**Product**
An unpowered, load-bearing exoskeleton for the legs, with a quick-release shelf for back-carried equipment.

**Who needs it and why**
- A hire firm supplies fire brigades with blowers, pumps and breathing sets. Crews carry them over rough ground, and the weight tires backs and knees.
- The frame should lead much of that weight into the ground.
- Units pass between many wearers, get dropped, and are hosed down afterwards.

**Volume**
- 100 a year.

**Payload**
- Rated 20 kg; maximum 70 kg.
- At the rated payload it takes about 60% of the weight standing, and 40% walking, with the knee bent up to 15 degrees.

**Wearer and movement**
- Wearers 160 to 190 cm tall, in fire boots up to 95 mm wide at the waist of the sole.
- Sizes change without tools.
- Hip: 100 degrees forward, 25 back, 25 outward, 15 of twist each way.
- Knee: 105 degrees.
- The foot tilts 25 degrees sideways, so that it stays flat in a wide stance.

**Size and mass**
- No wider than 520 mm, standing, at the widest setting.
- Mass 4.2 kg.

**Equipment interface**
- Each item of equipment has four M6 threaded holes in one row across its foot, 50 and 122 mm to either side of its middle. Its own harness keeps it upright on the wearer.
- It finds its place when set down up to 5 mm off.

**Letting go of the load**
- The wearer frees the rated payload from the shelf with one gloved hand and no more than 40 N.
- One knock or snag must not release it.
- It must not stay half open unnoticed.

**Environment and upkeep**
- Water, mud, ash and grit.
- Nothing to charge: it works after months in store.
- Depots replace worn parts with ordinary tools and ISO metric fasteners.

**Design reasoning**

**What the load does**

The maximum payload is 70 kg, or 690 N, so 345 N a leg with both feet down. Walking at the rated 20 kg puts 196 N over one leg, of which the frame should take 40%, or 78 N. A misstep could drop the whole 690 N on one leg. I check that case too, though nobody should walk with 70 kg.

The legs push up beside the wearer's hips, but the equipment sits behind his back. The hip pivots lie 138 mm ahead of the lumbar block's front face, and the equipment's fixings 41 mm behind it. The harness keeps the equipment upright, so it bears on the block's front edge and pulls its fixings up with 690 × 138 / 41 = 2322 N. That number makes shelf, adapter and latch metal. At the widest hip setting, which puts the pivots 4 mm further forward, it is 3% higher.

**Getting round the hips**

A strut stands outside each leg, 400 mm apart at the narrowest setting. The leg must swing outward 25 degrees. With that hinge beside the hip, 200 mm from the middle, it would sit about 110 mm outside the wearer's own joint, and the cuffs would slide 110 × sin 25° = 46 mm along the leg. I put the hinges in the lumbar block instead, 59 mm from the middle. The slide falls to about 13 mm.

The price is a long bent link from block to hip. It leaves the block outward and down, turns 97 degrees and rises to the hip pin. In 20 mm square tube on a 30 mm centreline the outer skin would stretch 10/30, a third, which aluminium tube won't do. A welded corner would lose its temper just where it is loaded. So the link is milled from 7075 plate, in one piece with its fork. That costs machine time, but a casting in A356-T6 yields near 185 MPa, and 70 kg on both legs would bring the skin of its socket's inner corners to about 220.

Its root leg is broached to 15.4 mm square and slides on a 15.2 mm stem. A thumb screw stands in one of three holes, 10 mm apart, to set the width. With 690 N on one leg, levers of 143 mm in bending and 113 mm in twist give 133 MPa and 54 MPa of shear at the socket, together about 160 MPa. Yield is near 450. On two legs it is half that. The stem itself is weaker: about 260 MPa on one leg, before the notch at its shoulder, which has no fillet yet.

The root pins are 12 mm stainless in flanged steel-backed PTFE bushes, whose sleeves stand 21 mm apart. At the widest hips a leg pushes up 156 mm ahead of its arm in the block. With 20 kg on one leg that gives 196 × 156 / 21.2 = 1.4 kN on 72 mm² of sleeve, or 20 MPa. Hips and knees use the same bush, which keeps the depot's stock small.

Between its stops the root is free, so the push runs from ankle to root pin and bends the thigh sideways. At the widest hips the lever is about 150 mm at the top of the thigh rod. A 16 × 2.5 mm tube in 7075 sees 52 N m / 0.312 cm³ = 167 MPa on two legs and 333 on one. With a 1 mm wall the latter would be about 620, beyond yield. A bonded 7075 liner carries this moment into the thick part of the nylon thigh.

**A knee without a motor**

The knee pivot lies 15 mm behind the line from hip to ankle. Standing, the load presses the joint onto its rubber stop and the leg is a column.

At 15 degrees of bend the knee stands 41 mm ahead of that line, so 78 N needs 3.2 N m; on the longest leg it is 47 mm, and 3.7 N m. A 2.5 mm aramid cord winds on a cam and squeezes a spring of 9.7 N/mm with 194 N of preload. At 15 degrees that is 235 N on a 16.3 mm lever, or 3.8 N m. A spring 2 mm shorter would give 3.5 N m, and the longest leg only 38% of the payload. Carrying the full 20 kg would take 8 N m, more than twice the spring force in the same slim thigh. A stance lock would carry it, but one that catches during a stumble throws the wearer. I leave it out; in deeper bends the wearer carries most of the load.

At 120 degrees a metal heel on the cam meets the knee fork. In a full squat with 345 N on the longest leg it takes about 5.2 kN, 25 mm from the pivot.

**Fitting many wearers**

With 30 mm for boot and stirrup, knees lie about 486 to 572 mm high; mine set from 485 to 575. Thighs set from 405 to 475, in the same 10 mm steps. A sprung lever puts a 4.5 mm pin in a row of holes. Its thumb end lies in a scoop between raised cheeks, so a bump doesn't free it. A nylon-tipped screw drags on the rod, so the leg doesn't drop while the pin is out.

The ankle is an M8 rod end with high-misalignment spacers, which tilts 30 degrees each way. It bolts to a 7075 post on a hardened steel angle that runs under the boot, inside a moulded polyurethane stirrup.

**Dropping the load**

Two headed studs under an adapter plate drop through funnels and snap under a sliding latch. At 20 kg they pull with 660 N. The latch rubs on two faces, so at a friction of 0.2 it takes 264 N to draw. A plain pull ring would ask all of that from a gloved hand. A lever of 114 mm against 10 needs (264 + 34 for the springs) × 10/114 = 26 N.

It lies flush in the shelf's rear face behind a safety catch, which the thumb must press first. The catch hooks the lever in line with its own pivot, so no pull on the lever opens it. Let go unloaded, all three spring shut. At 20 kg the springs' 34 N can't beat the 264 N of friction, so a half-drawn latch stays half open.

**Making a hundred a year**

Block, shelf, latch, release lever, hip links, knee forks and cams are milled, and pins and collars turned; at this number no tool pays for them. Block and rear plate are 6061, the highly loaded milled pieces 7075. The rods are sawn tube.

Thigh and shank housings are injection moulded in PA6-GF30, with the cuff wings in one piece. Printed nylon would save four moulds but give up the glass-filled strut and the close sockets round the knee's metal. Moulding asks for draft, open cells toward the leg, and drilled bores. Pads are cut flat from foam, covered, bound and rolled. Bushes, rod ends, lace dials, buckles and screws are bought.

There is no wiring. The only lines are the two knee cords, which touch nothing between cam and slider, and the laces of the four cuff dials.

**Assembly and service**

Bushes go in first. The cord is threaded through fork, spring and slider, the shaft joins fork and cam, and a jig squeezes the spring while the cord is hooked in. The housings slip over and are screwed fast; rods, levers, hip heads and ankles follow. The shelf is dowelled to the block and its latch fitted from below. The root eyes are laid in, the rear plate closes over them, and links and legs go on. Each unit is proof loaded.

Two screws free a thigh housing from its knee and open the spring chamber. Pads come off by strap and lace.

**Check against the brief**

- Rated 20 kg: met for the links' yield, with 440 × 20 / 70 = 126 MPa on one leg against 450. Their fatigue and the wet nylon struts are still to be worked out. The 60% share standing depends on fit: to be tested.
- 40% walking: met by calculation, 48% with the thigh at 435 mm and the knee at 515. On the longest leg the lever is 47.3 mm: 235 N × 16.3 mm / 47.3 mm = 81 N, or 41%. That is close, and to be measured; if it falls short, the cord nut can squeeze the spring 4 mm more.
- Maximum 70 kg: to be tested. On both legs I estimate local peaks near 180 MPa at the fork's bores, and about 220 at the skin of the socket's inner corners. The whole 70 kg on one leg doubles them to 360 and 440, barely under the links' yield near 450, before any shock; this is the weakest spot, with the stem's shoulder. The socket's 2.3 mm wall must grow, and the shoulder needs a fillet. A break would drop the load on the wearer, so the links are tested on one leg too.
- Wearers: knees met for average legs, by 1 mm at the short end; other builds are to be tried. At 160 cm the hip pivot sits about 12 mm high, because the thigh housing then ends 1 mm below the hip head's bush, and the thigh rod has only 6 mm left above the spring chamber. To be tested; a lower pivot needs both shortened.
- Boots: met, 110 mm between the walls.
- Resizing without tools: met.
- Movement: met. Hip 120 forward, 30 back, 30 out, 20 of twist; knee 120; foot 30.
- Width: met, 468 mm.
- Mass: missed. The pieces add up to about 4.8 kg against 4.2; the thighs alone are 1.3. I see no cheap way to shed 0.6 kg: will the buyer accept 4.8?
- Equipment interface: met, with the four M6 holes as given. The funnels catch studs 7 mm off.
- Release: 26 N calculated at a friction of 0.2, but 0.32 would take all 40 N, so it is to be measured with grit; at 70 kg it rises to about 84 N. Half open: missed under load. The latch needs rollers, which aren't in the model yet. Knocks and self-closing are to be tested with grit in the latch.
- Water, mud and ash: drains and dry bushes provided, to be tested. Drops and months in store: not shown, to be tested too.
- No charging: met. ISO metric fasteners: met for every thread; the rivets and the large washers are trade sizes.
- Ordinary tools: met for pads, rods and levers. Loose bushes would need a press and a loose knee spring a jig, and dials and buckles are riveted. So depots get knees and hip heads with spring and bushes in, root eyes with their pins in, an M10 bolt and washers to draw in the root's bushes, M3 × 10 screws and nuts for the dials' rivets, and stirrups with the buckle on, as a screw's head there would foul the ladder strap. With these parts keys, spanners, a drill, a punch and a hammer do; a depot has yet to try it.
- The moulds are not costed.

The model below sheds none of the 0.6 kg. To do next:
1. Strengthen the links and stems, then load them with 70 kg, on two legs and on one; no unit leaves before they hold.
2. Measure the knee on the longest leg, also before release.
3. Get the buyer's answer before ordering moulds.
4. Have a depot fit its exchange parts with its own tools, also before release.
5. Put rollers in the latch and test that it shuts under load, also before release.

design.py (build123d, millimetres) builds the pieces and their assembly, and ends with product, the parts list, where each made piece names the folder of its shop programs. Its other words: bodies: what moves as one, the first standing still; joins: how the copies of a body hold; joints: a tree, each at 0 in the pose drawn; after: joints that move first; holds_by: the pair that keeps a setting, or hand, or load; stops: copies that meet at the end of a range; couples: gears, screws, belts and cables; followers: pushed along until they touch; springs: their two ends; cables: drawn only; order: each copy with the way it comes from, and how far; show: about six seconds of the product at work; stands: false if it is held, hung or bolted down; comes_out: pulls right out; carries: the load of its use; yearly: how many are made in a year; spec: the ratings, loads, sizes and flows of such a product; aside: pushed off its place meanwhile; tools: tool points with their payload. Part 1 of 4:

FILE: design.py
"""Passive load-bearing leg exoskeleton with a quick-release equipment shelf. The wearer faces -y; his left leg stands at +x."""

import functools
import math
from itertools import accumulate, pairwise

from build123d import *


# Skeleton
LEG_X, HIP_Z, KNEE_Z, ANKLE_Z = 200, 950, 515, 98
KNEE_IN, KNEE_BACK = 9, 15  # the knee lies inside and behind the line from hip to ankle, so that load keeps it on its stop
ROOT_X, ROOT_Z = 59, 935
ROOT_RANGE, HIP_RANGE, TWIST, KNEE_BEND = (-10, 30), (-30, 120), 20, 120  # the knee stops just before the cuffs meet
ANKLE_RANGE, ANKLE_ROLL = (-25, 40), ROOT_RANGE[1]  # the boot stays flat in the widest stance
WIDTH_TRAVEL, THIGH_TRAVEL, SHANK_TRAVEL = 20, (-30, 40), (-30, 60)  # thighs of 405 to 475 and knees 485 to 575 high

# Fits and screws
RUN, PRESS, SNUG, PRINT_PLAY = 0.04, 0.02, 0.1, 0.5
CLEAR = {3: 3.4, 4: 4.5, 5: 5.5, 6: 6.6}
SINK = {3: 6.8, 6: 13.5}
PITCH = {3: 0.5, 4: 0.7, 5: 0.8, 6: 1.0, 8: 1.25}
FLANGE_T, SIDE_PLAY, CHAMFER = 1, 0.1, 0.5
PIN_D, PIN_L = 4, 24
DOWEL_D, DOWEL_L, DOWEL_SLOT = 5, 12, 6.5  # ISO 2338 m6, half in the block and half in what it locates: a hole on the left, a slot on the right
WASHER_D, WASHER_BORE, WASHER_T = 9, 4.3, 0.8  # ISO 7089 M4

# Pivots: hip roots, hips and knees all turn in flanged composite bushes 12 x 14 x 7
PIVOT_D, PIVOT_SEAT, PIVOT_L, BUSH_L, BUSH_FLANGE = 12, 14, 28, 7, 20
EYE_T, ROOT_COLLAR_T, ROOT_PRESS, ROOT_LEAD = 12, 1, 0.04, 1  # the root pin's bushes stand 21 apart in block and plate: 20 MPa with 20 kg on one leg, 70 with 70 kg
CAM_T = EYE_T + ROOT_COLLAR_T
EYE_SLOT = CAM_T + 2 * (FLANGE_T + SIDE_PLAY)
FORK_W, HIP_PIN_HEAD, HIP_PIN_HEAD_T = 30, 15, 1.5  # the leg's sideways moment sets the thickness of the fork's cheeks
TONGUE_T = 16  # the hip's bushes carry the sideways moment: 43 MPa at their edges with 20 kg on one leg
TONGUE_SLOT = TONGUE_T + 2 * (FLANGE_T + SIDE_PLAY)
END_SCREW, END_TAP, END_DRILL, END_WASHER, END_FLOAT = 4, 11, 14, 15, 0.1  # the washer is drawn tight on the pin's end, and leaves the fork free
KEY_FLATS, KEY_DEPTH, KEY_PILOT, KEY_PILOT_DEPTH = 6, 4, 6.2, 10  # a hexagon key holds the pin against its screw

# Lumbar block: x from the middle, z from the root pins
BLOCK_Y, BLOCK_T, BLOCK_HALF, BLOCK_TOP = 138, 22, 171, 45
BLOCK_SIDE = [(BLOCK_HALF, BLOCK_TOP), (BLOCK_HALF, 23), (103, 19), (69, -19)]
RIB_DEPTH, RIB_R = 5.5, 2.2
RIB_POCKETS = [
    [(25, -16), (56, -16), (47, -2), (29, -2)],
    [(30, 1), (48, 1), (49, 8), (36, 24)],
    [(39, 26), (53, 9), (60, 11), (61, 41), (43, 41)],
    [(64, 41), (64, 24), (91, 11), (99, 20), (86, 41)],
    [(64, 21), (64, 10), (76, -6), (88, 8)],
    [(61, -16), (68, -16), (74, -9), (69, -3)],
    [(90, 41), (102, 22), (114, 23), (114, 41)],
    [(117, 23), (138, 24), (138, 41), (117, 41)],
    [(141, 24), (167, 26), (167, 41), (141, 41)],
]
CORE_POCKETS = [  # from the rear: depth and outline; the first crosses the middle
    (20.5, [(23, -16), (28, 0), (30, 14), (30, 24), (37, 26), (41, 42)]),
    (15, [(20, -5), (40.5, -5), (40.5, 13), (20, 13)]),
    (15, [(67.5, 27), (67.5, 42.5), (154.5, 42.5), (154.5, 24.5), (102, 21.5), (89, 13), (89, 25)]),
]
CORE_R = 4.2
PLATE_T, PLATE_SIDE = PIVOT_L - BLOCK_T, [(91, 26), (91, 13), (67, -17)]
PLATE_WINDOW = (54, 31)
PLATE_SCREWS, PLATE_DOWEL = [(34, -10), (36, 18), (83, 19)], (70, 21)
BLOCK_THREAD = (5, 10, 13)  # size, depth tapped, depth drilled
STOP_LUG_W, STOP_LUG_R, STOP_LUG_ANGLE, EYE_PLAY = 9, 26, 125, 0.5  # the inward stop: a lug on the root eye, so many degrees above its neck

# Shelf and quick release: y from the block's rear face, z from the shelf's top.
# The equipment stands on block and shelf, and its own harness keeps it upright. The legs push up ahead of it,
# so it bears on the block's front edge and pulls on the studs with 3.4 times the load.
SHELF_DEPTH, SHELF_T, SHELF_WALL, SHELF_FRONT, SHELF_CORE = 39, 19, 2, 4.5, 53  # solid round the latch, beyond it a shell with a thicker front wall
SHELF_SCREWS, SHELF_SCREW_Z, SHELF_LUG, SHELF_LUG_W, SHELF_ACCESS, SHELF_DOWEL = (62, 160), -13, 8, 18, 9, (48.5, -9.5)
ADAPTER_L, ADAPTER_W, ADAPTER_T, ADAPTER_Y, ADAPTER_PLAY = 270, 28, 5, 19, 0.5
ADAPTER_BOLTS, ADAPTER_SLOTS = (50, 122), ((86, 50),)  # four M6 countersunk bolts of the equipment; the plate is solid between the studs
STUD_X, STUD_D, STUD_NECK, STUD_HEAD, STUD_HEAD_T, STUD_GROOVE, STUD_NOSE, STUD_TIP = 35, 9.9, 6.5, 13, 1.5, 4, 6, 2
STUD_SEAT, STUD_HOLE, STUD_FUNNEL = 10, 10.2, 16  # the funnels catch a stud that is set down 7 aside
COVER_T, COVER_HALF, COVER_PLAY, COVER_SCREWS, COVER_THREAD = 2, SHELF_CORE + 2, 0.3, [(48.5, 14), (48.5, 26)], (3, 7, 9)
LATCH_W, LATCH_T, LATCH_LIP, LATCH_PLAY, LATCH_WALL, LATCH_TRAVEL, LATCH_R, LATCH_SPRING_X = 88, 6, 3, 0.15, 3, 3, 2.2, 14
LATCH_Z = COVER_T + LATCH_PLAY + LATCH_T - SHELF_T
RELEASE_AT, RELEASE_NOSE, RELEASE_R, RELEASE_SWING = (-10, 33), (10, -0.5), 5.5, 16
RELEASE_L, RELEASE_W, RELEASE_TIP_W, RELEASE_TAIL, RELEASE_TOE = 114, 8.5, 6.5, 23, (4, 2.8)  # it lies flush, and is reached from below
RELEASE_WEDGE = (2.5, 4.5, 10)  # the toe's lead-in, which pushes the safety catch aside: its rise, its reach forward, and its root's length
RELEASE_PIN_D, RELEASE_PIN_END, RELEASE_PIN_PLAY, RELEASE_SEAT = 6, 3.95, 0.15, 3.7  # its shoulders keep it between shelf and cover
# The safety catch hooks the lever's toe in line with its own pivot, so no pull on the lever opens it: the thumb presses it first
SAFETY_Y, SAFETY_R, SAFETY_POST, SAFETY_SWING, SAFETY_LAP, SAFETY_GAP = 21, 6, 7, 10, 2, 0.4
SAFETY_SPRING, SAFETY_STOP, SAFETY_PAD, SAFETY_WINDOW, SAFETY_HEEL, SAFETY_PROUD = 10, 15, (10, 24), 27.5, 31, 2.5  # from its pivot toward the shelf's end
SAFETY_HOLE, SAFETY_HOLE_AT = 14, (-15.5, 9.5)
CATCH_D, CATCH_WIRE, CATCH_COILS, CATCH_FREE, CATCH_L = 5.6, 0.7, 8, 18, 13  # latch and lock levers share this spring
SAFETY_WIRE, SAFETY_COILS = 0.5, 10  # the safety catch's is as large but softer, so that the latch's two shut the lever past its hook

# Hip link: milled from 7075 plate in one piece, from the root eye's stem to the hip pin. Its root bears 45 MPa with 20 kg on one leg, 160 with 70 kg.
LINK_Y = BLOCK_Y + BLOCK_T - (EYE_SLOT + ROOT_COLLAR_T) / 2
LINK_DIP, LINK_SWEEP, LINK_RISE, LINK_BEND_R = 27.5, 11, 37, 30
TUBE, TUBE_WALL, TUBE_R, TUBE_DRILL, MILL_STOCK = 20, 2.6, 4.5, 15.3, 0.5  # the front leg is solid, and the root leg drilled into the elbow
EYE_R, NECK_W, NECK_L, NECK_R, SHOULDER_T, SHOULDER_L = 16, 17, 46, 5.2, 4, 11
STEM_W, STEM_R, STEM_L, STEM_BORE = 15.2, 1.8, 72, 8  # at the widest hips its end still lies well beyond the thumb screw's slot
SLIDE_W, SLIDE_R, SLIDE_L = STEM_W + 0.2, STEM_R + 0.1, STEM_L + 2  # the link's drilled root is broached to this size
EASED_W, EASED_R, EASED_L = SLIDE_W + 0.4, SLIDE_R + 0.2, 8  # its mouth is eased, so that the twisting stem bears behind a free ring
CLAMP_AT, CLAMP_HOLE, CLAMP_PITCH, CLAMP_SCREW, CLAMP_L, CLAMP_TURNS = 32, 5.2, 10, 5, TUBE, 3  # so many turns back free the screw's tip from its index hole
CLAMP_KNOB = (20, 11, 4, 10)  # across the lobes and the hub; the hub's height, and the whole
FORK_R, FORK_L, FORK_FLARE, FORK_EDGE, FORK_LEAD = 11.5, 18, 42, 2.5, 0.4
FORK_FLOOR = 13  # the tongue's slot ends so far from the pin
ROOT_AT, HIP_AT = Vector(ROOT_X, LINK_Y, ROOT_Z), Vector(LEG_X, 0, HIP_Z)
EYE_PLACE, FORK_PLACE = Location(ROOT_AT, (0, LINK_DIP, 0)), Location(HIP_AT, (-LINK_RISE, 0, 0))
OUTWARD, FORWARD = Plane(EYE_PLACE * Rot(0, 0, -LINK_SWEEP)).x_dir, -Plane(FORK_PLACE).y_dir
TUBE_AT = ROOT_AT + Plane(EYE_PLACE).x_dir * NECK_L
ELBOW_AT = TUBE_AT + OUTWARD * (LEG_X - TUBE_AT.X) / OUTWARD.X
FORK_DROP = (ELBOW_AT - HIP_AT).dot(Plane(FORK_PLACE).z_dir)
LINK_ANGLE = OUTWARD.get_angle(FORWARD)
LINK_CUT = LINK_BEND_R * math.tan(math.radians(LINK_ANGLE / 2))
LINK_ROOT_L = (ELBOW_AT - TUBE_AT).length - LINK_CUT
LINK_FRONT_L = (HIP_AT - ELBOW_AT).dot(FORWARD) - LINK_CUT
ELBOW_NORMAL = FORWARD.cross(OUTWARD).normalized()
LINK = Plane(TUBE_AT, x_dir=Plane(FORK_PLACE).z_dir.rotate(Axis((0, 0, 0), ELBOW_NORMAL), LINK_ANGLE), z_dir=OUTWARD)
STEM, LINK_ROOT = (Plane(place.inverse() * LINK.location) for place in (EYE_PLACE, FORK_PLACE))
ELBOW_AXIS = Axis(FORK_PLACE.inverse() * Plane(ELBOW_AT + FORWARD * LINK_CUT + FORWARD.cross(ELBOW_NORMAL) * LINK_BEND_R, z_dir=ELBOW_NORMAL).location)

# Hip head: z from the hip pin
HEAD_D, HEAD_L, HEAD_SHOULDER, HEAD_SLOPE, HEAD_NOSE = 24, 64, 12, 31, 6.5
TOE_L, TOE_SLOPE = 4, 20  # the flexion stop: a flat on the tongue's end, falling to its front
HEAD_RING_Z, HEAD_RING_W, HEAD_RING_DEPTH = -54, 1, 0.3
SWIVEL_SEAT, SWIVEL_DEPTH, SWIVEL_PIN_Z, DISC_D, DISC_T = 18, 34, -49.5, 17.6, 1

# Rods and length locks: distances from a housing's mouth.
# The leg stands 141 outside its root, so the thigh is bent sideways: 290 MPa in its rod with 70 kg on one leg.
ROD_D, ROD_WALL, ROD_OVERLAP, ROD_PLAY = 16, 2.5, 60, 0.2
LINER_D, LINER_WALL, LINER_L, TUBE_GLUE = 19, 1.4, 128, 0.15  # it takes that moment from the rod down to the thick part of the thigh
THIGH_MOUTH, SHANK_MOUTH = 854, 197
LOCK_AT, LOCK_PITCH, LOCK_HOLE, LOCK_WINDOW, GUIDE_FROM_END, GUIDE_SLOT, GUIDE_HEAD = 15, 10, 4.5, 6.5, 8, 6.1, 5.5
LOCK_PIN_D, LOCK_PIN_REACH, LOCK_PIN_SEAT, LOCK_PIN_NOSE, LOCK_PIN_TIP = LOCK_HOLE, 5.8, 9, 3.3, 4.2  # the nose's taper of 3 degrees seats without play and locks itself
LEVER_AT, LEVER_Y, LEVER_FLOOR, LEVER_T, LEVER_SWING, LEVER_SPRING = 55, 15.5, 5, 7, 5.5, 27
# A nylon-tipped screw in this insert squeezes the rod against its bore with about 100 N. That takes out the play, and its drag of 40 N
# holds the leg (16 N) wherever it is let go, also between two holes. The lock pin then takes the payload.
INSERT_D, INSERT_L, INSERT_Y = 5, 4, -14
LEVER_NOSE, LEVER_TAIL, LEVER_EYE = 50, 47, PIN_D + 0.3
LEVER_BACK = [(11, LEVER_NOSE), (15, 14), (11, -22), (17.5, -40), (11, -LEVER_TAIL)]
LEVER_WINDOWS = [((4.5, 19), 26, 11), ((3.3, -12.5), 13, 9)]  # centre, length, width
SCOOP_W, SCOOP_L, SCOOP_Y = 16, 24, 27  # the cheeks rise flush with the thumb end, which only a fingertip in this scoop can press
THIGH_ROD_TOP, THIGH_ROD_END = HIP_Z - HEAD_L + SWIVEL_DEPTH - DISC_T, THIGH_MOUTH - ROD_OVERLAP - THIGH_TRAVEL[1]
SHANK_ROD_END = SHANK_MOUTH + ROD_OVERLAP + SHANK_TRAVEL[1]
JOURNAL_L = SWIVEL_DEPTH + 2

# Knee: y and z from its pivot
KNEE_W, KNEE_R, KNEE_SEAM, KNEE_EDGE, SHAFT_L = 22, 18.5, 34, 2, 22.3  # the fork lies inside the thigh housing's cap
KNEE_FRONT, KNEE_REAR, KNEE_CHIN, KNEE_HIP = -29.5, 7, 1, (11, 24)
KNEE_ROOF, KNEE_BRIDGE, KNEE_SLOT_R = 29, -22.5, 6.2
KNEE_STOP_Y, KNEE_STOP_Z = 4, 20.5  # behind this the roof is lower
KNEE_STOP_ANGLE, HEEL_R = 65, 27  # at full bend the cam's heel lands on a radial face, 25 from the pivot: 4.6 kN and 35 MPa in the bushes with 70 kg on two legs
KNEE_SIGHT, KNEE_SIGHT_D = (-16, 23), 4  # the cord is guided and inspected through this hole on the inner side
LOBE_W, LOBE_Y, LOBE_H, LOBE_R = 16, (KNEE_FRONT + 0.5, KNEE_REAR - 0.5), 50, 3  # lobes and the cam's tail are long enough to lead the knee's moments into the nylon
THIGH_SCREWS = [(2, 52)]
CAM_CENTRE, CAM_R, CAM_RIM, CORD_D, CORD_GROOVE = (1, 1), 17, 18.4, 2.5, 3  # the cord's lever grows from 16 to 18.4
CORD_Y, GUIDE_Y, CORD_HOLE = CAM_CENTRE[0] - CAM_R, -14, 12  # from the cam to the slider the cord touches nothing
PAD_L, PAD_W, PAD_T, PAD_OUT, PAD_Y = 13, 5, 4, 1, -26
CAM_SHOULDER, CAM_NECK, TAIL_Y, TAIL_END = (KNEE_FRONT, KNEE_CHIN - PAD_OUT), -25, (-22, 2.5), -88
SHANK_LIP, SHANK_DIP = (-27, -14), -2  # the shank housing's rim follows the cap: from its front corner it falls to the cam's neck
TAIL_WINDOW_Z, TAIL_WINDOW_L, TAIL_WINDOW_W = -68, 32, 14
NIPPLE_D, NIPPLE_L, NIPPLE_Z, NIPPLE_SLANT = 6, 10, -34, 15
SHANK_SCREWS = [(-17.5, -46), (-1.5, -37)]
GUIDE_D, GUIDE_WALL, GUIDE_L = 22, 1, 166  # it leaves the slider 8 of over-travel for the cord's stretch
SPRING_D, SPRING_WIRE, SPRING_COILS, SPRING_FREE, SPRING_L = 19, 3.2, 28, 168, 148  # squeezed by 20, it carries 40% on the longest leg too
SLIDER_T, SLIDER_BORE, SLIDER_SPIGOT, SLIDER_SPIGOT_L, NUT_ROOM, NUT_H = 10, 4.1, 12, 6, 11, 5
TERMINAL_D, TERMINAL_L, TERMINAL_STUD, TAKE_UP = 5, 14, 22, 4  # the nut draws the stud up by so much more; a screwdriver holds its slotted tip

# Housings: from the rod's line at knee height. Rows are z, x0, x1, y0, y1; the thigh's lowest ones round the knee's cap.
# The mould opens fore and aft from the rod's plane, and at the cap from the knee's; a side core leaves toward the leg, and a core out of each end.
STRUT_R, STRUT_STEP, STRUT_WALL, DRAFT, CORE_DRAFT, ROD_CORE_R = 4.5, 8, 2.8, 0.8, 0.55, 0.8  # the rods' bores keep their square cores' corners
CAP_PARTING, BOSS_D, BOSS_RIM, BOSS_CROWN = (20, 70), 34, 0.8, 1.6
THIGH_ROWS = [(-21, -23, 5, 8, 20), (-19, -23, 5, 1, 25), (-14, -23, 5, -7, 31), (-7, -23, 5, -13, 35), (0, -23, 5, -16, 36), (8, -23, 5, -18, 35), (16, -23, 5, -18, 31),
              (25, -23, 5, -18, 26), (36, -23, 5, -19, 25), (65, -23, 5, -20, 25), (95, -23, 6, -21, 24), (145, -23, 9, -18, 22), (200, -23, 12, -15, 21), (223, -16.5, 12, -14, 22),
              (244, -12.5, 12, -14, 34), (264, -12, 12, -14, 26), (280, -12, 12, -14, 26), (305, -12, 12, -14, 31), (329, -12, 12, -14, 27),
              (THIGH_MOUTH - KNEE_Z, -12, 12, -14, 22.5)]  # the mouth's rear corner clears the hip link when the shortest thigh swings back to its stop
SHANK_ROWS = [(SHANK_MOUTH - KNEE_Z, -12, 12, -14, 26), (-285, -12, 12, -13.3, 30), (-265, -12, 12, -12.6, 31), (-243, -12, 12, -12, 26), (-223, -12, 12, -12, 34), (-203, -14.5, 12, -12, 23),
              (-190, -19, 12, -12, 23), (-160, -19, 13.5, -13, 27), (-130, -19, 16, -12, 29), (-100, -19, 13, -11, 27), (-75, -19, 9, -11, 25), (-55, -19, 3, -11, 23), (-40, -19, 1, -11, 21),
              (CAM_NECK, -19, 1, -11, 23), (SHANK_LIP[1], -19, 1, -12, 24)]
# The struts are open toward the leg. The ribs between their cells take the wings' pull, and hold guide tube and liner
THIGH_CELLS = [(87, 118), (120.5, 151), (153.5, 181), (184, 200.5), (203, 215), (217.5, 229.5)]
SHANK_CELLS, CELL_R, CELL_WALL = [(-171.2, -129.8), (-127.5, -90), (-85.8, -54)], 1.5, 2.9
ROD_CELL, ROD_CELL_Y = (-208.5, -173.5), 5.2  # two more lie before and behind the walls of the shank's guide slot
CHEEK_GROOVE, CHEEK_GROOVES = (6, 9), [(-48, -4), (-59.5, -50.5), (-107, -62)]  # the cheeks beside a lock lever are cored from the rear
CAP_LIPS, LAND_W = (6, 29), 9  # the cap is open below these heights, in front and behind
PANEL_Y, PANEL_L, PANEL_DEPTH = (-8, 22), 40, 0.5  # the sunk panel on the thigh's inner face, below its mouth

# Cuffs. A pad is one band of foam under a cloth cover, bound with tape all round. It begins under the rear wing, runs round the inner side,
# the front and the strut, and its free end laps inside its beginning. Between two rolls lies a flat wedge, which makes the cone.
FOAM_T, CLOTH_T, PAD_CORNER, PAD_START, PAD_WEDGE, PAD_STEP = 5, 0.5, 10, -12, 14, 8
PAD_THICK, FOAM, CLOTH = FOAM_T + CLOTH_T, (FOAM_T, -CLOTH_T / 2), (CLOTH_T, FOAM_T / 2)  # a layer: its thickness, and how far it lies outside the pad's middle
PAD_RUN, PAD_FIRST = 39, (57, 68)  # under the strap: straight as far as this, then one roll's radius and degrees
BINDING_W, BINDING_T = 6, 0.8
# The further rolls (degrees of the wedge before it, radius, degrees), the free end's length, and the rims (share of the length, lower, upper)
THIGH_PAD = (((8, 33, 36), (5, 69, 45), (3, 60, 49), (4, 48, 60), (7, 63, 47), (7, 33, 53)), 8, ((0, -50, 54), (0.25, -62, 49), (0.5, -66, 47), (0.75, -66, 59), (1, -52, 53)))
CALF_PAD = (((8, 34, 55), (2, 71, 51), (3, 59, 51), (6, 46, 38), (4, 33, 59), (2, 49, 38)), 18, ((0, -47, 47), (0.25, -56, 45), (0.5, -65, 48), (0.75, -63, 59), (1, -48, 55)))
WING_T, WING_ROOT_T, WING_SPAN, WING_BLEND, WINDOW_DRAFT = 2.5, 4, 120, 2.5, 2  # 60 N on the lace bend a root with 18 MPa


def leaning(origin, facing, up):
    """A wing's flat: x runs along it to the tip, y up it, and z is its normal."""
    up, facing = Vector(up).normalized(), Vector(facing)
    along = up.cross(facing).normalized()
    return Plane(origin, x_dir=along, z_dir=along.cross(up))


# A wing: its flat, where the flat begins and ends, its root below and above, its straight run into the strut, the bearing of its outline,
# and that outline (distance from the rod, z). The front flats look inward and the rear ones outward, so that x points to the tip on both.
THIGH_FRONT = (leaning((-37, -79, 164), (-0.5, 0.86, 0), (0.03, -0.06, 1)), -8, 35, (-3, -20), (1, -38), 28, -118, [(2, 246), (24, 230), (123, 220), (116, 106), (30, 92), (2, 72)])
CALF_FRONT = (leaning((-46, -49, -142), (-0.55, 0.83, 0), (0.03, -0.04, 1)), -14, 34, (5, -6), (-4, -4), 2, -135, [(0, -48), (22, -74), (104, -94), (102, -190), (22, -206), (0, -220)])
THIGH_REAR = (leaning((-70, 70.5, 165), (0.05, 1, 0), (-0.1, 0.17, 1)), -12, 24, (0, 17), (8, 9), 2, 150, [(0, 238), (20, 230), (132, 222), (112, 116), (28, 100), (0, 74)])
CALF_REAR = (leaning((-72, 88, -142), (0.05, 1, 0), (-0.1, 0.11, 1)), -10, 24, (9, 12), (0, 16), 2, 150, [(0, -66), (18, -84), (131, -107), (120, -184), (22, -204), (0, -220)])
WINDOWS = [[(-7, 48), (-7, -48), (-36, -7), (-36, 7)], [(-24, 47), (-58, 43), (-56, 27), (-38, 27)], [(-24, -47), (-56, -43), (-54, -27), (-38, -27)]]  # x, and z from the flat's middle
THIGH_WINGS, CALF_WINGS = ((THIGH_FRONT, 0), (THIGH_REAR, 1)), ((CALF_FRONT, 0), (CALF_REAR, 0.8))  # each with its windows' share of the full height
STRAP_W, STRAP_T, STRAP_SLOTS, STRAP_SLOT_W = 50, 1, (-9, 11), 4.4
STRAP_LAP, STRAP_END = 60, 6  # the tail laps so many degrees of the pad's first roll, and the sewn end runs so far beyond it
DIAL_PLATE, DIAL_PLATE_T, DIAL_PLATE_WALL, DIAL_RIVETS = (58, 76), 3.2, 1.4, [(21, -26), (21, 26), (-7, -30), (-7, 30)]
DIAL_D, DIAL_BASE, DIAL_BASE_H, DIAL_FLANGE, DIAL_FLATS, DIAL_H, DIAL_RIVET_HOLE = 31, 31, 5, 40, 33, 7, 3.3
# The strap's tail sets the size. The lace turns back through the front wing and hooks on the pad under the wing's tip: the dial draws it in by 35
LACE_V, LACE_D, LACE_HOOK_AT, LACE_HOLE = 9, 0.8, 25, 4.5
LACE_TUBE_D, LACE_TUBE_BORE, LACE_BEND_R, LACE_BEND, LACE_FROM = 2, 1, 5.5, 170, (-13.5, DIAL_PLATE_T + 1.2)  # a tube leads it through plate and wing
GUIDE_HOOK = (14, 1.2, 2)  # a lace guide's length along the strap, its wall and its throat

# Ankle and stirrup: from the rod's line on the floor
COLLAR_D, COLLAR_Z, COLLAR_L, COLLAR_SEAT, COLLAR_BORE, COLLAR_PIN_D, COLLAR_PINS = 20, 119, 33, ROD_D + 0.1, 22, 3, (23.5, 29)
SHANK_ROD_FOOT = COLLAR_Z + COLLAR_L - COLLAR_BORE
ROD_END_D, ROD_END_B, ROD_END_C, ROD_END_HEAD, ROD_END_BALL, ROD_END_H, ROD_END_THREAD = 8, 12, 9, 24, 15.88, 42, 25  # ISO 12240-4, series K, M8
JAM_NUT_FLATS, JAM_NUT_H, ANKLE_BOLT = 13, 4, 6  # ISO 4035 M8, on an M6 bolt
SPACER_BASE, SPACER_BORE, SPACER_L, SPACER_NECK, SPACER_SPIGOT = 12, 6.1, 5, 7.5, 5.5  # it carries the ball's face on to its neck, so the race stays covered; its cone is the stop
POST_T, POST_W, POST_R, POST_WAIST, POST_SCREWS, POST_POCKET = 8, 24, 9, 66, (22, 48), (14, 6)
POST_X = -(ROD_END_B / 2 + SPACER_L + POST_T / 2)
CORE_T, CORE_W, CORE_H, CORE_L, CORE_Z, CORE_BEND = 3, 36, 56, 90, 3, 6  # the boot stands on it and keeps the post upright: 520 MPa with 70 kg on one leg
CORE_TAPER, CORE_TIP, CORE_KEYS, CORE_KEY_D, CORE_SKIN = 14, 14, (42, 60, 78), 5, 2  # the rubber runs through the first two key holes; the mould's pilot stands in the last
CORE_RESTS, CORE_REST_D = [(-10, 20), (10, 20), (0, CORE_KEYS[-1])], 8  # the mould's pins pinch the core here, from below and above
SOLE_T, SOLE_Y, STIRRUP_W, STIRRUP_WALL = 7, (-45, 40), 116, 3
TREAD_RIB, TREAD_CELLS = 4, 4  # the tread is as deep as the rubber under the core
STIRRUP_X = POST_X - POST_T / 2 - CORE_T
POCKET_H, POCKET_WALL, POCKET_WINDOW, POCKET_SILL, GUSSET_Y = 63, 3, 12, 10, 27
SCREW_SLOT_W, SCREW_SLOT_Z = 11, POST_SCREWS[0] - 7
HEEL_Y, HEEL_DEPTH, HEEL_Z = 46, 36, (41, 75)
INNER_WING = [(-47, 30), (-158, 133), (-138, 158), (-48, 80), (10, 74)]
OUTER_WING = [(-47, 30), (-106, 82), (-82, 109), (-46, 80), (10, 76)]
BUCKLE_AT, BUCKLE_HOLE, BUCKLE_FLOOR, BUCKLE_SEAT_T, BUCKLE_HINGE = 68, 4.2, 3, 1.7, (7, 8)
LADDER_W, LADDER_T, LADDER_ENDS, TOOTH_PITCH, TOOTH_H, TEETH = 25, 1.2, (-64, 66), 4, 0.8, 26  # parked in its buckle; in use its keyhole goes over the instep onto the outer wing's stud
HOOK_AT, HOOK_HOLE, HOOK_NECK, HOOK_HEAD = 14, 3.2, 4.5, 7.5


def polar(radius, degrees):
    return Vector(radius, 0).rotate(Axis.Z, degrees)


def tangent_from(point, radius, turn):
    """Where a line from the point touches a circle about the origin; turn is 1 anticlockwise, -1 clockwise."""
    return polar(radius, math.degrees(math.atan2(point[1], point[0]) + turn * math.acos(radius / math.hypot(*point))))


def paired(points):
    return [(side * x, z) for x, z in points for side in (1, -1)]


def whole(half):
    return [*half, *((-x, z) for x, z in reversed(half))]


def near(sketch, *points):
    return [sketch.vertices().sort_by_distance(Vector(*point))[0] for point in points]


def other_hand(piece):
    with BuildPart() as mirrored:
        add(mirror(piece, Plane.YZ, mode=Mode.PRIVATE))
    return mirrored.part


def ring(outer, bore, length):
    with BuildPart() as piece:
        with BuildSketch():
            Circle(outer / 2)
            Circle(bore / 2, mode=Mode.SUBTRACT)
        extrude(amount=length)
    return piece.part


def turned(*profile):
    """A round piece from its half section (radius, z)."""
    with BuildPart() as piece:
        with BuildSketch(Plane.XZ):
            with BuildLine():
                Polyline(*profile, close=True)
            make_face()
        revolve(axis=Axis.Z)
    return piece.part


def outline(*points):
    with BuildSketch() as shape:
        with BuildLine():
            Polyline(*points, close=True)
        make_face()
    face = shape.face()
    return face if face.normal_at().Z > 0 else -face


def drilled(diameter, depth, point=140):
    """The room of a blind hole that runs down from the origin and ends in the drill's point."""
    return turned((0, 0), (diameter / 2, 0), (diameter / 2, -depth), (0, -depth - diameter / 2 / math.tan(math.radians(point / 2))))


def tapped(size, thread, depth):
    return drilled(size - PITCH[size], depth) + turned((0, 0), (size / 2, 0), (size / 2, -thread), (0, -thread))


def reamed(diameter, depth):
    return drilled(diameter - 0.2, depth + 1) + turned((0, 0), (diameter / 2, 0), (diameter / 2, -depth), (0, -depth))


# Lumbar block, shelf and quick release

REAR = Plane.XZ.offset(-BLOCK_T)
BLOCK_SCREWS = paired([*PLATE_SCREWS, *((x, BLOCK_TOP + SHELF_SCREW_Z) for x in SHELF_SCREWS)])
BLOCK_DOWELS = [PLATE_DOWEL, (SHELF_DOWEL[0], BLOCK_TOP + SHELF_DOWEL[1])]


def facing(way, y, places):
    """Seats on a face across the product, which looks to the rear (1) or the front (-1)."""
    return [Plane((x, y, z), z_dir=(0, way, 0)) for x, z in places]


def core_pocket(k):
    corners = CORE_POCKETS[k][1]
    with BuildSketch() as pocket:
        add(outline(*(corners if k else whole(corners))))
        fillet(pocket.vertices(), CORE_R)
        if k:
            mirror(about=Plane.YZ)
    return pocket.sketch


def root_pocket():
    """The room that a root eye swings in. The neck stops on the wall above it, and the lug on the wall outside it; the lip under the neck stays clear."""
    low, high = (angle - LINK_DIP for angle in ROOT_RANGE)

    def swept(width, bearing, low_play, high_play):
        under, over = polar(width / 2 + low_play, bearing + low - 90), polar(width / 2 + high_play, bearing + high + 90)
        return outline((0, 0), under, under + polar(80, bearing + low), over + polar(80, bearing + high), over)

    with BuildSketch() as pocket:
        add(swept(STOP_LUG_W, STOP_LUG_ANGLE, 0, EYE_PLAY))
        Circle(STOP_LUG_R + EYE_PLAY, mode=Mode.INTERSECT)
        fillet(pocket.vertices().filter_by(lambda v: v.Y > EYE_R), CORE_R)
        Circle(EYE_R + EYE_PLAY)
        add(swept(NECK_W, 0, EYE_PLAY, 0))
        fillet(pocket.vertices().filter_by(lambda v: math.hypot(v.X, v.Y) < EYE_R + 2 * EYE_PLAY), NECK_R)
    return pocket.sketch.moved(Pos(ROOT_X, 0))


def make_lumbar_block():
    with BuildPart() as block:
        with BuildSketch(Plane.XZ) as face:
            add(outline(*whole(BLOCK_SIDE)))
            fillet(near(face, *paired(BLOCK_SIDE[2:])), 9)
            fillet(near(face, *paired(BLOCK_SIDE[:2])), CHAMFER)
        extrude(amount=-BLOCK_T)
        with BuildSketch(Plane.XZ) as pockets:  # radial ribs stand between these
            for corners in RIB_POCKETS:
                add(outline(*corners))
            fillet(pockets.vertices(), RIB_R)
            mirror(about=Plane.YZ)
        extrude(amount=-RIB_DEPTH, mode=Mode.SUBTRACT)
        with BuildSketch(REAR):
            add(root_pocket())
            mirror(about=Plane.YZ)
        extrude(amount=EYE_SLOT, mode=Mode.SUBTRACT)
        for k, (depth, _) in enumerate(CORE_POCKETS):
            with BuildSketch(REAR):
                add(core_pocket(k))
            extrude(amount=depth, mode=Mode.SUBTRACT)
        with Locations(*facing(1, BLOCK_T - EYE_SLOT, paired([(ROOT_X, 0)]))):
            CounterSinkHole(PIVOT_SEAT / 2, PIVOT_SEAT / 2 + CHAMFER, counter_sink_angle=90)
        with Locations(*facing(1, BLOCK_T, BLOCK_SCREWS)):
            add(tapped(*BLOCK_THREAD), mode=Mode.SUBTRACT)
        with Locations(*facing(1, BLOCK_T, paired(BLOCK_DOWELS))):
            add(reamed(DOWEL_D, DOWEL_L / 2), mode=Mode.SUBTRACT)
    return block.part


def make_rear_plate():
    with BuildPart() as plate:
        with BuildSketch() as face:
            add(outline(*whole(PLATE_SIDE)))
            fillet(face.vertices(), 5)
            with Locations((0, (PLATE_SIDE[0][1] + PLATE_SIDE[-1][1]) / 2)):
                RectangleRounded(*PLATE_WINDOW, 6, mode=Mode.SUBTRACT)
            hole, slot = paired([PLATE_DOWEL])  # the dowels keep the bushes' seats in line with the block's
            with Locations(hole):
                Circle(DOWEL_D / 2, mode=Mode.SUBTRACT)
            with Locations(slot):
                SlotOverall(DOWEL_SLOT, DOWEL_D, mode=Mode.SUBTRACT)
            with Locations(*paired(PLATE_SCREWS)):
                Circle(CLEAR[5] / 2, mode=Mode.SUBTRACT)
        extrude(amount=PLATE_T)
        with Locations(Plane.XY.offset(PLATE_T)), Locations(*paired([(ROOT_X, 0)])):
            CounterSinkHole(PIVOT_SEAT / 2, PIVOT_SEAT / 2 + CHAMFER, counter_sink_angle=90)
    return plate.part


LATCH_REAR = RELEASE_AT[1] + RELEASE_NOSE[1] - RELEASE_R
RELEASE_BACK = SHELF_DEPTH - RELEASE_AT[1]
SAFETY_AT = (RELEASE_AT[0] - RELEASE_L + SAFETY_LAP / 2, SAFETY_Y)
SAFETY_LUG = SAFETY_Y + Vector(-SAFETY_STOP, -SAFETY_R).rotate(Axis.Z, SAFETY_SWING).Y  # the pressed catch meets its spring's lug
SAFETY_SPRING_AT = (SAFETY_AT[0] - SAFETY_SPRING, SAFETY_Y - SAFETY_R - CATCH_L, LATCH_Z - LATCH_T / 2)
SAFETY_POST_END = LATCH_Z - LATCH_T - LATCH_PLAY
UNDERSIDE, LATCH_ROOF = Plane.XY.offset(-SHELF_T), LATCH_Z + LATCH_PLAY
COVER_UP = Plane((0, 0, COVER_T - SHELF_T), z_dir=(0, 0, -1), x_dir=(-1, 0, 0))


def make_shelf():
    inner, outer = SHELF_CORE, BLOCK_HALF - SHELF_WALL
    with BuildPart() as shelf:
        Box(2 * BLOCK_HALF, SHELF_DEPTH, SHELF_T, align=(Align.CENTER, Align.MIN, Align.MAX))
        fillet(shelf.edges().filter_by(Axis.Z).group_by(Axis.Y)[-1], 4)
        fillet(shelf.edges().filter_by(Axis.Z).group_by(Axis.Y)[0], CHAMFER)
        with BuildSketch(UNDERSIDE) as wings:  # hollow from below, with a lug for each screw
            steps = [(inner + SHELF_LUG_W, SHELF_LUG), (inner + SHELF_LUG_W + 6, SHELF_FRONT), (outer - SHELF_LUG_W - 6, SHELF_FRONT), (outer - SHELF_LUG_W, SHELF_LUG)]
            rear = [(outer, SHELF_LUG), (outer, SHELF_DEPTH - SHELF_WALL), (inner, SHELF_DEPTH - SHELF_WALL), (inner, SHELF_LUG)]
            add(outline(*steps, *rear))
            post, lug = -SAFETY_AT[0], SAFETY_STOP + 4
            bridge = [(post - SAFETY_R, SHELF_FRONT), (post - SAFETY_R, SAFETY_Y + SAFETY_R), (post + SAFETY_R, SAFETY_Y + SAFETY_R), (post + SAFETY_R, SAFETY_LUG), (post + lug, SAFETY_LUG), (post + lug + 6, SHELF_LUG)]
            add(outline(*((-x, y) for x, y in (*steps[:2], *bridge, *rear))))  # on the right, the safety catch's bridge and lug stand in the hollow
            fillet(wings.vertices(), CORE_R)
        extrude(amount=SHELF_T - SHELF_WALL, mode=Mode.SUBTRACT)
        with BuildSketch(), Locations((0, ADAPTER_Y)):
            RectangleRounded(ADAPTER_L + 2 * ADAPTER_PLAY, ADAPTER_W + 2 * ADAPTER_PLAY, 6)
        extrude(amount=-ADAPTER_T, mode=Mode.SUBTRACT)
        with BuildSketch(UNDERSIDE):  # the cover lies flush in this step
            Rectangle(2 * COVER_HALF, SHELF_DEPTH, align=(Align.CENTER, Align.MIN))
        extrude(amount=COVER_T, mode=Mode.SUBTRACT)
        with BuildSketch(UNDERSIDE):  # rooms of the latch, of the lever's hub and nose, of its arm and tail, and of the safety catch
            with Locations((0, LATCH_WALL)):
                RectangleRounded(LATCH_W + 2 * LATCH_PLAY, LATCH_REAR + 0.5 - LATCH_WALL, LATCH_R, align=(Align.CENTER, Align.MIN))
            with Locations((RELEASE_AT[0] + RELEASE_NOSE[0] / 2, SHELF_DEPTH)):
                Rectangle(RELEASE_NOSE[0] + 2 * RELEASE_R + 4, SHELF_DEPTH - ADAPTER_Y, align=(Align.CENTER, Align.MAX))
            tail = RELEASE_AT[0] + RELEASE_TAIL + 2 * LATCH_R
            with Locations((tail, SHELF_DEPTH - RELEASE_W)):
                RectangleRounded(tail - SAFETY_AT[0] + SAFETY_WINDOW, 2 * RELEASE_W, LATCH_R, align=(Align.MAX, Align.MIN))
            with Locations((SAFETY_AT[0] - SAFETY_R + 0.5, SHELF_FRONT)):
                RectangleRounded(4 * SAFETY_R, SHELF_DEPTH, LATCH_R, align=(Align.MIN, Align.MIN))
            with Locations((SAFETY_AT[0], SAFETY_LUG)):
                Rectangle(SAFETY_STOP, SHELF_DEPTH, align=(Align.MAX, Align.MIN))
        extrude(amount=SHELF_T + LATCH_ROOF, mode=Mode.SUBTRACT)
        with BuildSketch(Plane.XY.offset(LATCH_ROOF)), Locations(SAFETY_AT):
            Circle(SAFETY_POST / 2)
        extrude(amount=SAFETY_POST_END - LATCH_ROOF)
        with Locations(Plane((*SAFETY_AT, SAFETY_POST_END), z_dir=(0, 0, -1))):
            Hole(END_SCREW / 2)
        with BuildSketch(Plane(SAFETY_SPRING_AT, z_dir=(0, 1, 0))):
            Circle(CATCH_D / 2 + 0.2)
        extrude(amount=CATCH_L, mode=Mode.SUBTRACT)
        with Locations(*((x, y, -ADAPTER_T) for x, y in paired([(STUD_X, ADAPTER_Y)]))):
            CounterSinkHole(STUD_HOLE / 2, STUD_FUNNEL / 2, counter_sink_angle=90)
        with Locations(Plane((*RELEASE_AT, LATCH_ROOF), z_dir=(0, 0, -1))):
            add(drilled(PIN_D, RELEASE_SEAT), mode=Mode.SUBTRACT)
        with Locations(COVER_UP), Locations(*paired(COVER_SCREWS)):
            add(tapped(*COVER_THREAD), mode=Mode.SUBTRACT)
        screws = paired([(x, SHELF_SCREW_Z) for x in SHELF_SCREWS])
        with Locations(*facing(1, SHELF_DEPTH, screws)):  # screws and driver pass the rear wall
            CounterBoreHole(CLEAR[5] / 2, SHELF_ACCESS / 2, 2 * SHELF_WALL)
        hole, slot = paired([SHELF_DOWEL])
        with Locations(*facing(-1, 0, [hole])):
            add(reamed(DOWEL_D, DOWEL_L / 2 + 0.5), mode=Mode.SUBTRACT)
        with BuildSketch(Plane.XZ), Locations(slot):
            SlotOverall(DOWEL_SLOT, DOWEL_D)
        extrude(amount=-DOWEL_L / 2 - 0.5, mode=Mode.SUBTRACT)
    return shelf.part


def make_latch_cover():
    with BuildPart() as cover:
        with BuildSketch():
            with Locations((0, COVER_PLAY)):
                RectangleRounded(2 * (COVER_HALF - COVER_PLAY), SHELF_DEPTH - COVER_PLAY, 2, align=(Align.CENTER, Align.MIN))
            with Locations(*paired([(STUD_X, ADAPTER_Y)])):  # the studs' noses pass, and water drains
                Circle(STUD_HEAD / 2, mode=Mode.SUBTRACT)
            with Locations(RELEASE_AT):
                Circle(PIN_D / 2, mode=Mode.SUBTRACT)
        extrude(amount=-COVER_T)
        with Locations(*(Plane((x, y, -COVER_T), z_dir=(0, 0, -1)) for x, y in paired(COVER_SCREWS))):
            CounterSinkHole(CLEAR[3] / 2, SINK[3] / 2, counter_sink_angle=90)
    return cover.part


def make_adapter_plate():
    with BuildPart() as plate:
        with BuildSketch():
            RectangleRounded(ADAPTER_L, ADAPTER_W, 6)
            for x, length in ADAPTER_SLOTS:
                with Locations(*set(paired([(x, 0)]))):
                    SlotOverall(length, ADAPTER_W / 2, mode=Mode.SUBTRACT)
        extrude(amount=ADAPTER_T)
        with Locations(Plane.XY.offset(ADAPTER_T)), Locations(*paired([(STUD_X, 0)])):
            CounterBoreHole(STUD_SEAT / 2, STUD_HEAD / 2 + 0.1, STUD_HEAD_T)
        with Locations(*(Plane((x, 0, 0), z_dir=(0, 0, -1)) for x, _ in paired([(x, 0) for x in ADAPTER_BOLTS]))):
            CounterSinkHole(CLEAR[6] / 2, SINK[6] / 2, counter_sink_angle=90)
    return plate.part


STUD_CATCH = LATCH_Z - LATCH_LIP - LATCH_PLAY - 0.2  # the shoulder under the latch's lip
STUD_PROFILE = [(STUD_TIP / 2, STUD_CATCH - STUD_NOSE), (STUD_D / 2, STUD_CATCH - 1), (STUD_D / 2, STUD_CATCH), (STUD_NECK / 2, STUD_CATCH), (STUD_NECK / 2, STUD_CATCH + STUD_GROOVE),
                (STUD_D / 2, STUD_CATCH + STUD_GROOVE), (STUD_D / 2, -STUD_HEAD_T), (STUD_HEAD / 2, -STUD_HEAD_T), (STUD_HEAD / 2, 0)]


def make_adapter_stud():
    """In one piece: its head hangs in the adapter, and its nose pushes the latch aside as the load is set down."""
    return turned((0, STUD_CATCH - STUD_NOSE), *STUD_PROFILE, (0, 0))


def make_latch():
    front, jaw = LATCH_WALL + LATCH_TRAVEL, STUD_D + 0.4
    jaws = paired([(STUD_X, ADAPTER_Y - STUD_NECK / 2 - LATCH_PLAY)])
    with BuildPart() as latch:
        with BuildSketch():
            with Locations((0, front)):
                RectangleRounded(LATCH_W, LATCH_REAR - front, LATCH_R + 0.3, align=(Align.CENTER, Align.MIN))
            with Locations(*paired([(LATCH_SPRING_X, LATCH_WALL)])):
                RectangleRounded(CATCH_D + 1.8, 2 * CATCH_L, 1.1, mode=Mode.SUBTRACT)
            with Locations(*jaws):  # each jaw's round end lies over a crescent of its stud's shoulder
                RectangleRounded(jaw, 2 * jaw, jaw / 2 - 0.05, align=(Align.CENTER, Align.MIN), mode=Mode.SUBTRACT)
        extrude(amount=-LATCH_T)
        with BuildSketch(Plane.XY.offset(-LATCH_LIP)), Locations(*paired([(STUD_X, ADAPTER_Y - jaw / 2 - 0.3)])):  # room for the studs' noses under the lip
            RectangleRounded(jaw + 1, 2 * jaw, jaw / 2, align=(Align.CENTER, Align.MIN))
        extrude(amount=-LATCH_T, mode=Mode.SUBTRACT)
    return latch.part

def make_release_lever():
    """Shut, it lies in the shelf's rear face toward the wearer's right hand; opened, its tail meets the floor of that recess."""
    back, front, tip, swing = RELEASE_BACK, RELEASE_BACK - RELEASE_W, RELEASE_BACK - RELEASE_TIP_W, math.radians(RELEASE_SWING)
    (toe_l, toe_w), (rise, reach, root), nose = RELEASE_TOE, RELEASE_WEDGE, RELEASE_NOSE[0]
    wedge = [(x - RELEASE_L, tip + y) for x, y in ((0, toe_w), (0, toe_w - CHAMFER), (rise, -reach), (root - reach, -reach), (root, 0))]
    tail, instep = (RELEASE_TAIL, (front + RELEASE_TAIL * math.sin(swing)) / math.cos(swing)), (toe_l + LATCH_R - RELEASE_L, tip + toe_w)
    with BuildPart() as lever:
        with BuildSketch() as plan:
            add(outline((nose, front), (nose, tail[1] - (RELEASE_TAIL - nose) / 4), tail, (RELEASE_TAIL, back), (instep[0], back), instep, *wedge, (-SHELF_CORE, front)))
            Circle(RELEASE_R)
            with Locations(RELEASE_NOSE):
                Circle(RELEASE_R)
            fillet(near(plan, (-RELEASE_R, front), (nose / 2, front), (nose + RELEASE_R, tail[1] / 2), instep, wedge[-1]), LATCH_R)
            Circle(RELEASE_PIN_D / 2 + 0.05, mode=Mode.SUBTRACT)
        extrude(amount=-LATCH_T)
    return lever.part


RELEASE_PIN_L = LATCH_ROOF + SHELF_T - COVER_T - RELEASE_PIN_PLAY
RELEASE_PIN_ENDS = (0.2 - COVER_T, RELEASE_PIN_L + RELEASE_SEAT - 0.2)


def release_pin_end(end, shoulder):
    r = RELEASE_PIN_END / 2
    return [(r - CHAMFER, end), (r, end + math.copysign(CHAMFER, shoulder - end)), (r, shoulder), (RELEASE_PIN_D / 2, shoulder)]


def make_release_pin():
    """It stands on the cover, at z = 0."""
    low, high = RELEASE_PIN_ENDS
    return turned((0, low), *release_pin_end(low, 0), *reversed(release_pin_end(high, RELEASE_PIN_L)), (0, high))


def make_safety_catch():
    """Its heel rests inside the shelf's rear wall, and the shutting lever's wedge pushes its hook aside."""
    back, wall, (pad_from, pad_to) = SHELF_DEPTH - SAFETY_Y, SHELF_DEPTH - SHELF_WALL - SAFETY_Y, SAFETY_PAD
    hook, tip = back - RELEASE_TIP_W + RELEASE_TOE[1] + SAFETY_GAP, SAFETY_LAP / 2
    throat = [(-2 * LATCH_R, hook), (-2 * LATCH_R, SAFETY_R)]
    pad = [(-pad_to, wall), (-pad_to, back + SAFETY_PROUD), (-pad_from, back + SAFETY_PROUD)]
    with BuildPart() as catch:
        with BuildSketch() as plan:
            add(outline((0, -SAFETY_R), (-SAFETY_STOP, -SAFETY_R), (-SAFETY_HEEL, wall - 3), (-SAFETY_HEEL, wall), *pad, (tip - 3, back), (tip, hook + CHAMFER), (tip, hook), *throat, (0, SAFETY_R)))
            Circle(SAFETY_R)
            fillet(near(plan, *throat, *pad), LATCH_R - 0.1)
            Circle(SAFETY_POST / 2 + 0.05, mode=Mode.SUBTRACT)
            with Locations(SAFETY_HOLE_AT):
                Circle(SAFETY_HOLE / 2, mode=Mode.SUBTRACT)
        extrude(amount=-LATCH_T)
    return catch.part


def make_catch_spring():
    return ring(CATCH_D, CATCH_D - 2 * CATCH_WIRE, CATCH_L)


def make_safety_spring():
    return ring(CATCH_D, CATCH_D - 2 * SAFETY_WIRE, CATCH_L)


# Pivots

PIVOT_R, PRESSED_R, PIVOT_REACH = (PIVOT_D - RUN) / 2, (PIVOT_D + ROOT_PRESS) / 2, FORK_W + END_FLOAT


def make_hip_pin():
    head, head_t = HIP_PIN_HEAD / 2, HIP_PIN_HEAD_T
    with BuildPart() as pin:
        add(turned((0, head_t), (head - CHAMFER, head_t), (head, head_t - CHAMFER), (head, 0), (PIVOT_R, 0), (PIVOT_R, CHAMFER - PIVOT_REACH),
                   (PIVOT_R - CHAMFER, -PIVOT_REACH), (0, -PIVOT_REACH)))
        with Locations(Plane((0, 0, -PIVOT_REACH), z_dir=(0, 0, -1))):
            add(tapped(END_SCREW, END_TAP, END_DRILL), mode=Mode.SUBTRACT)
        with Locations((0, 0, head_t)):
            add(drilled(KEY_PILOT, KEY_PILOT_DEPTH), mode=Mode.SUBTRACT)
        with BuildSketch(Plane.XY.offset(head_t)):
            RegularPolygon(KEY_FLATS / 2, 6, major_radius=False)
        extrude(amount=-KEY_DEPTH, mode=Mode.SUBTRACT)
    return pin.part


SHAFT_SEAT = (KNEE_W + EYE_SLOT) / 2
SHAFT_PROFILE = [(PIVOT_R - CHAMFER, 0), (PIVOT_R, CHAMFER), (PIVOT_R, SHAFT_SEAT), (PRESSED_R, SHAFT_SEAT + CHAMFER), (PRESSED_R, SHAFT_L)]


def make_pivot_shaft():
    """z runs inward from the fork's outer face. It is pressed into the inner cheek, and the housing's cap is screwed to that end."""
    with BuildPart() as shaft:
        add(turned((0, 0), *SHAFT_PROFILE, (0, SHAFT_L)))
        with Locations((0, 0, SHAFT_L)):
            add(tapped(END_SCREW, END_TAP, END_DRILL), mode=Mode.SUBTRACT)
    return shaft.part


ROOT_COLLAR = LINK_Y - BLOCK_Y + EYE_T / 2
ROOT_PIN_FRONT = [(PIVOT_R - ROOT_LEAD, 0), (PIVOT_R, ROOT_LEAD), (PIVOT_R, ROOT_COLLAR - EYE_T), (PRESSED_R, ROOT_COLLAR - EYE_T + ROOT_LEAD), (PRESSED_R, ROOT_COLLAR), (BUSH_FLANGE / 2, ROOT_COLLAR)]
ROOT_PIN_REAR = [(PIVOT_R - ROOT_LEAD, PIVOT_L), (PIVOT_R, PIVOT_L - ROOT_LEAD), (PIVOT_R, ROOT_COLLAR + ROOT_COLLAR_T), (BUSH_FLANGE / 2, ROOT_COLLAR + ROOT_COLLAR_T)]


def make_root_pin():
    """Pressed into the root eye up to its collar, which keeps it between the bushes; z runs from the block's front face."""
    return turned((0, 0), *ROOT_PIN_FRONT, *reversed(ROOT_PIN_REAR), (0, PIVOT_L))


# Hip link

CLAMP_SEAT = Plane(STEM.from_local_coords((0, -STEM_W / 2, CLAMP_AT)), z_dir=-STEM.y_dir)


@functools.cache
def make_root_eye_left():
    with BuildPart() as eye:
        with BuildSketch(Plane.XZ) as face:
            Circle(EYE_R)
            Rectangle(NECK_L - SHOULDER_T, NECK_W, align=(Align.MIN, Align.CENTER))
            with Locations((NECK_L - SHOULDER_T, 0)):
                Rectangle(1, 2 * EYE_R, align=(Align.MIN, Align.CENTER))
            fillet(face.vertices().filter_by(lambda v: v.X > 0 and abs(v.Y) < EYE_R - 1), NECK_R)
            with Locations(polar(STOP_LUG_R / 2, STOP_LUG_ANGLE)):
                SlotOverall(STOP_LUG_R, STOP_LUG_W, rotation=STOP_LUG_ANGLE)
            fillet(face.vertices().filter_by(lambda v: v.X < 0 and math.hypot(v.X, v.Y) < EYE_R + 1), NECK_R)
            Circle(PIVOT_D / 2, mode=Mode.SUBTRACT)
        extrude(amount=EYE_T / 2, both=True)
        with BuildSketch(STEM):  # the neck flares no wider than the tube
            Rectangle(4 * EYE_R, 4 * EYE_R)
            RectangleRounded(TUBE, TUBE, TUBE_R, mode=Mode.SUBTRACT)
        extrude(amount=-SHOULDER_L, mode=Mode.SUBTRACT)
        with BuildSketch(STEM):  # the tube stops on this shoulder
            RectangleRounded(TUBE, TUBE, TUBE_R)
        shoulder = extrude(amount=-SHOULDER_L, mode=Mode.PRIVATE)
        add(split(shoulder, Plane.YZ.offset(NECK_L - SHOULDER_T), mode=Mode.PRIVATE))
        with BuildSketch(STEM):
            RectangleRounded(STEM_W, STEM_W, STEM_R)
        extrude(amount=STEM_L)
        with Locations(STEM.offset(STEM_L)):
            add(drilled(STEM_BORE, STEM_L), mode=Mode.SUBTRACT)
        with Locations(CLAMP_SEAT):
            Hole(CLAMP_SCREW / 2, STEM_W + 1)
    return eye.part


def make_root_eye_right():
    return other_hand(make_root_eye_left())


LINK_HOLES = [Plane(LINK_ROOT.from_local_coords((0, TUBE / 2, CLAMP_AT - step)), z_dir=LINK_ROOT.y_dir) for step in range(0, WIDTH_TRAVEL + 1, CLAMP_PITCH)]
LINK_MOUTH = Plane(LINK_ROOT.origin, LINK_ROOT.x_dir, -LINK_ROOT.z_dir)
TRAILING, OVERHANG = 90 + HIP_RANGE[0] - LINK_RISE, 90 - HIP_RANGE[1] + LINK_RISE + TOE_SLOPE
# The slot's floor is both stops: the tongue's toe lands on its upper face at full flexion, and the tongue's back on its lower face at full extension
TOE_STOP = Axis(polar(FORK_FLOOR, OVERHANG), polar(1, OVERHANG + 90))
BACK_STOP = Axis(polar(HEAD_D / 2, 90 - TRAILING), polar(1, -TRAILING))
FORK_THROAT = [TOE_STOP.position + TOE_STOP.direction * TUBE, TOE_STOP.intersect(BACK_STOP), BACK_STOP.position + BACK_STOP.direction * (FORK_L + FORK_FLARE)]


def link_station(y):
    """Across the link's front leg, so far behind the hip pin."""
    return Plane((0, y, FORK_DROP), x_dir=(1, 0, 0), z_dir=(0, 1, 0))


def tongue_slot(width):
    with BuildPart() as slot:
        with BuildSketch(Plane.YZ):
            add(outline(*FORK_THROAT, (-TUBE, -2 * TUBE), (-TUBE, 2 * TUBE)))
        extrude(amount=width / 2, both=True)
    return slot.part


def rough_slot():
    """The tongue's slot as it is roughed out: narrower, and with round corners."""
    with BuildPart() as slot:
        add(tongue_slot(TONGUE_SLOT - 2 * MILL_STOCK))
        fillet(slot.faces().filter_by(Axis.X).edges(), 2 * MILL_STOCK)
    return slot.part


@functools.cache
def rough_link():
    """Fork, front leg, elbow and root leg in one piece, with stock on both sides of each cheek. y runs back from the hip pin."""
    top, under, width = FORK_DROP + TUBE / 2, FORK_DROP - TUBE / 2, FORK_W + 2 * MILL_STOCK
    lifted = HIP_RANGE[1] - LINK_RISE
    nose = polar(HEAD_SHOULDER, 270 - lifted) + polar(HEAD_NOSE, 180 - lifted)  # meets the hip head's shoulder at full flexion
    crown = (nose.X + (top - nose.Y) / math.tan(math.radians(LINK_RISE)), top)
    with BuildPart() as link:
        with BuildSketch(Plane.YZ) as side:
            add(outline((FORK_L, under), (FORK_L, top), crown, nose, tangent_from((nose.X, nose.Y), FORK_R, 1), (0, under)))
            Circle(FORK_R)
            fillet(near(side, (FORK_R, under)), 5)
            fillet(near(side, crown), 10)
        extrude(amount=width / 2, both=True)
        fillet(link.faces().filter_by(Axis.X).edges().filter_by(lambda e: e.center().Y < FORK_L - 0.1), FORK_EDGE)
        with BuildSketch(link_station(FORK_L)):
            RectangleRounded(width, TUBE, FORK_EDGE)
        with BuildSketch(link_station(FORK_L + FORK_FLARE)):
            RectangleRounded(TUBE, TUBE, TUBE_R)
        loft()
        for start, length in ((link_station(FORK_L + FORK_FLARE), LINK_FRONT_L - FORK_L - FORK_FLARE), (LINK_ROOT, LINK_ROOT_L)):
            with BuildSketch(start):
                RectangleRounded(TUBE, TUBE, TUBE_R)
            extrude(amount=length)
        with BuildSketch(link_station(LINK_FRONT_L)):
            RectangleRounded(TUBE, TUBE, TUBE_R)
        revolve(axis=ELBOW_AXIS, revolution_arc=LINK_ANGLE)
        add(rough_slot(), mode=Mode.SUBTRACT)
        with BuildSketch():  # lead-in at the cheeks' noses
            add(outline(*whole([(TONGUE_SLOT / 2 - 2 * MILL_STOCK, -FORK_R / 3), (TONGUE_SLOT / 2 + 2 * FORK_LEAD, nose.X - CHAMFER)])))
        extrude(amount=TUBE, both=True, mode=Mode.SUBTRACT)
    return link.part


@functools.cache
def make_hip_link_left():
    with BuildPart() as link:
        add(rough_link())
        with Locations(*paired([((FORK_W + TUBE) / 2, 0)])):  # the cheeks are faced
            Box(TUBE, 2 * FORK_FLARE, 3 * TUBE, mode=Mode.SUBTRACT)
        add(tongue_slot(TONGUE_SLOT), mode=Mode.SUBTRACT)
        with Locations(Plane.YZ):
            Cylinder(PIVOT_D / 2, 2 * FORK_W, mode=Mode.SUBTRACT)
        with Locations(LINK_MOUTH):
            add(drilled(TUBE_DRILL, LINK_ROOT_L + TUBE_WALL), mode=Mode.SUBTRACT)
        with BuildSketch(LINK_ROOT):
            RectangleRounded(SLIDE_W, SLIDE_W, SLIDE_R)
        extrude(amount=SLIDE_L, mode=Mode.SUBTRACT)
        with BuildSketch(LINK_ROOT):
            RectangleRounded(EASED_W, EASED_W, EASED_R)
        extrude(amount=EASED_L, mode=Mode.SUBTRACT)
        with BuildSketch(Plane(LINK_ROOT.location * Plane.XZ.location)), Locations((0, CLAMP_AT - WIDTH_TRAVEL / 2)):  # the thumb screw runs in this slot
            SlotOverall(WIDTH_TRAVEL + CLAMP_SCREW, CLAMP_HOLE, rotation=90)
        extrude(amount=TUBE, mode=Mode.SUBTRACT)
        with Locations(*LINK_HOLES):  # and its tip stands in one of these, so that the hips' width can't creep
            Hole(CLAMP_HOLE / 2, TUBE / 2)
    return link.part


def make_hip_link_right():
    return other_hand(make_hip_link_left())
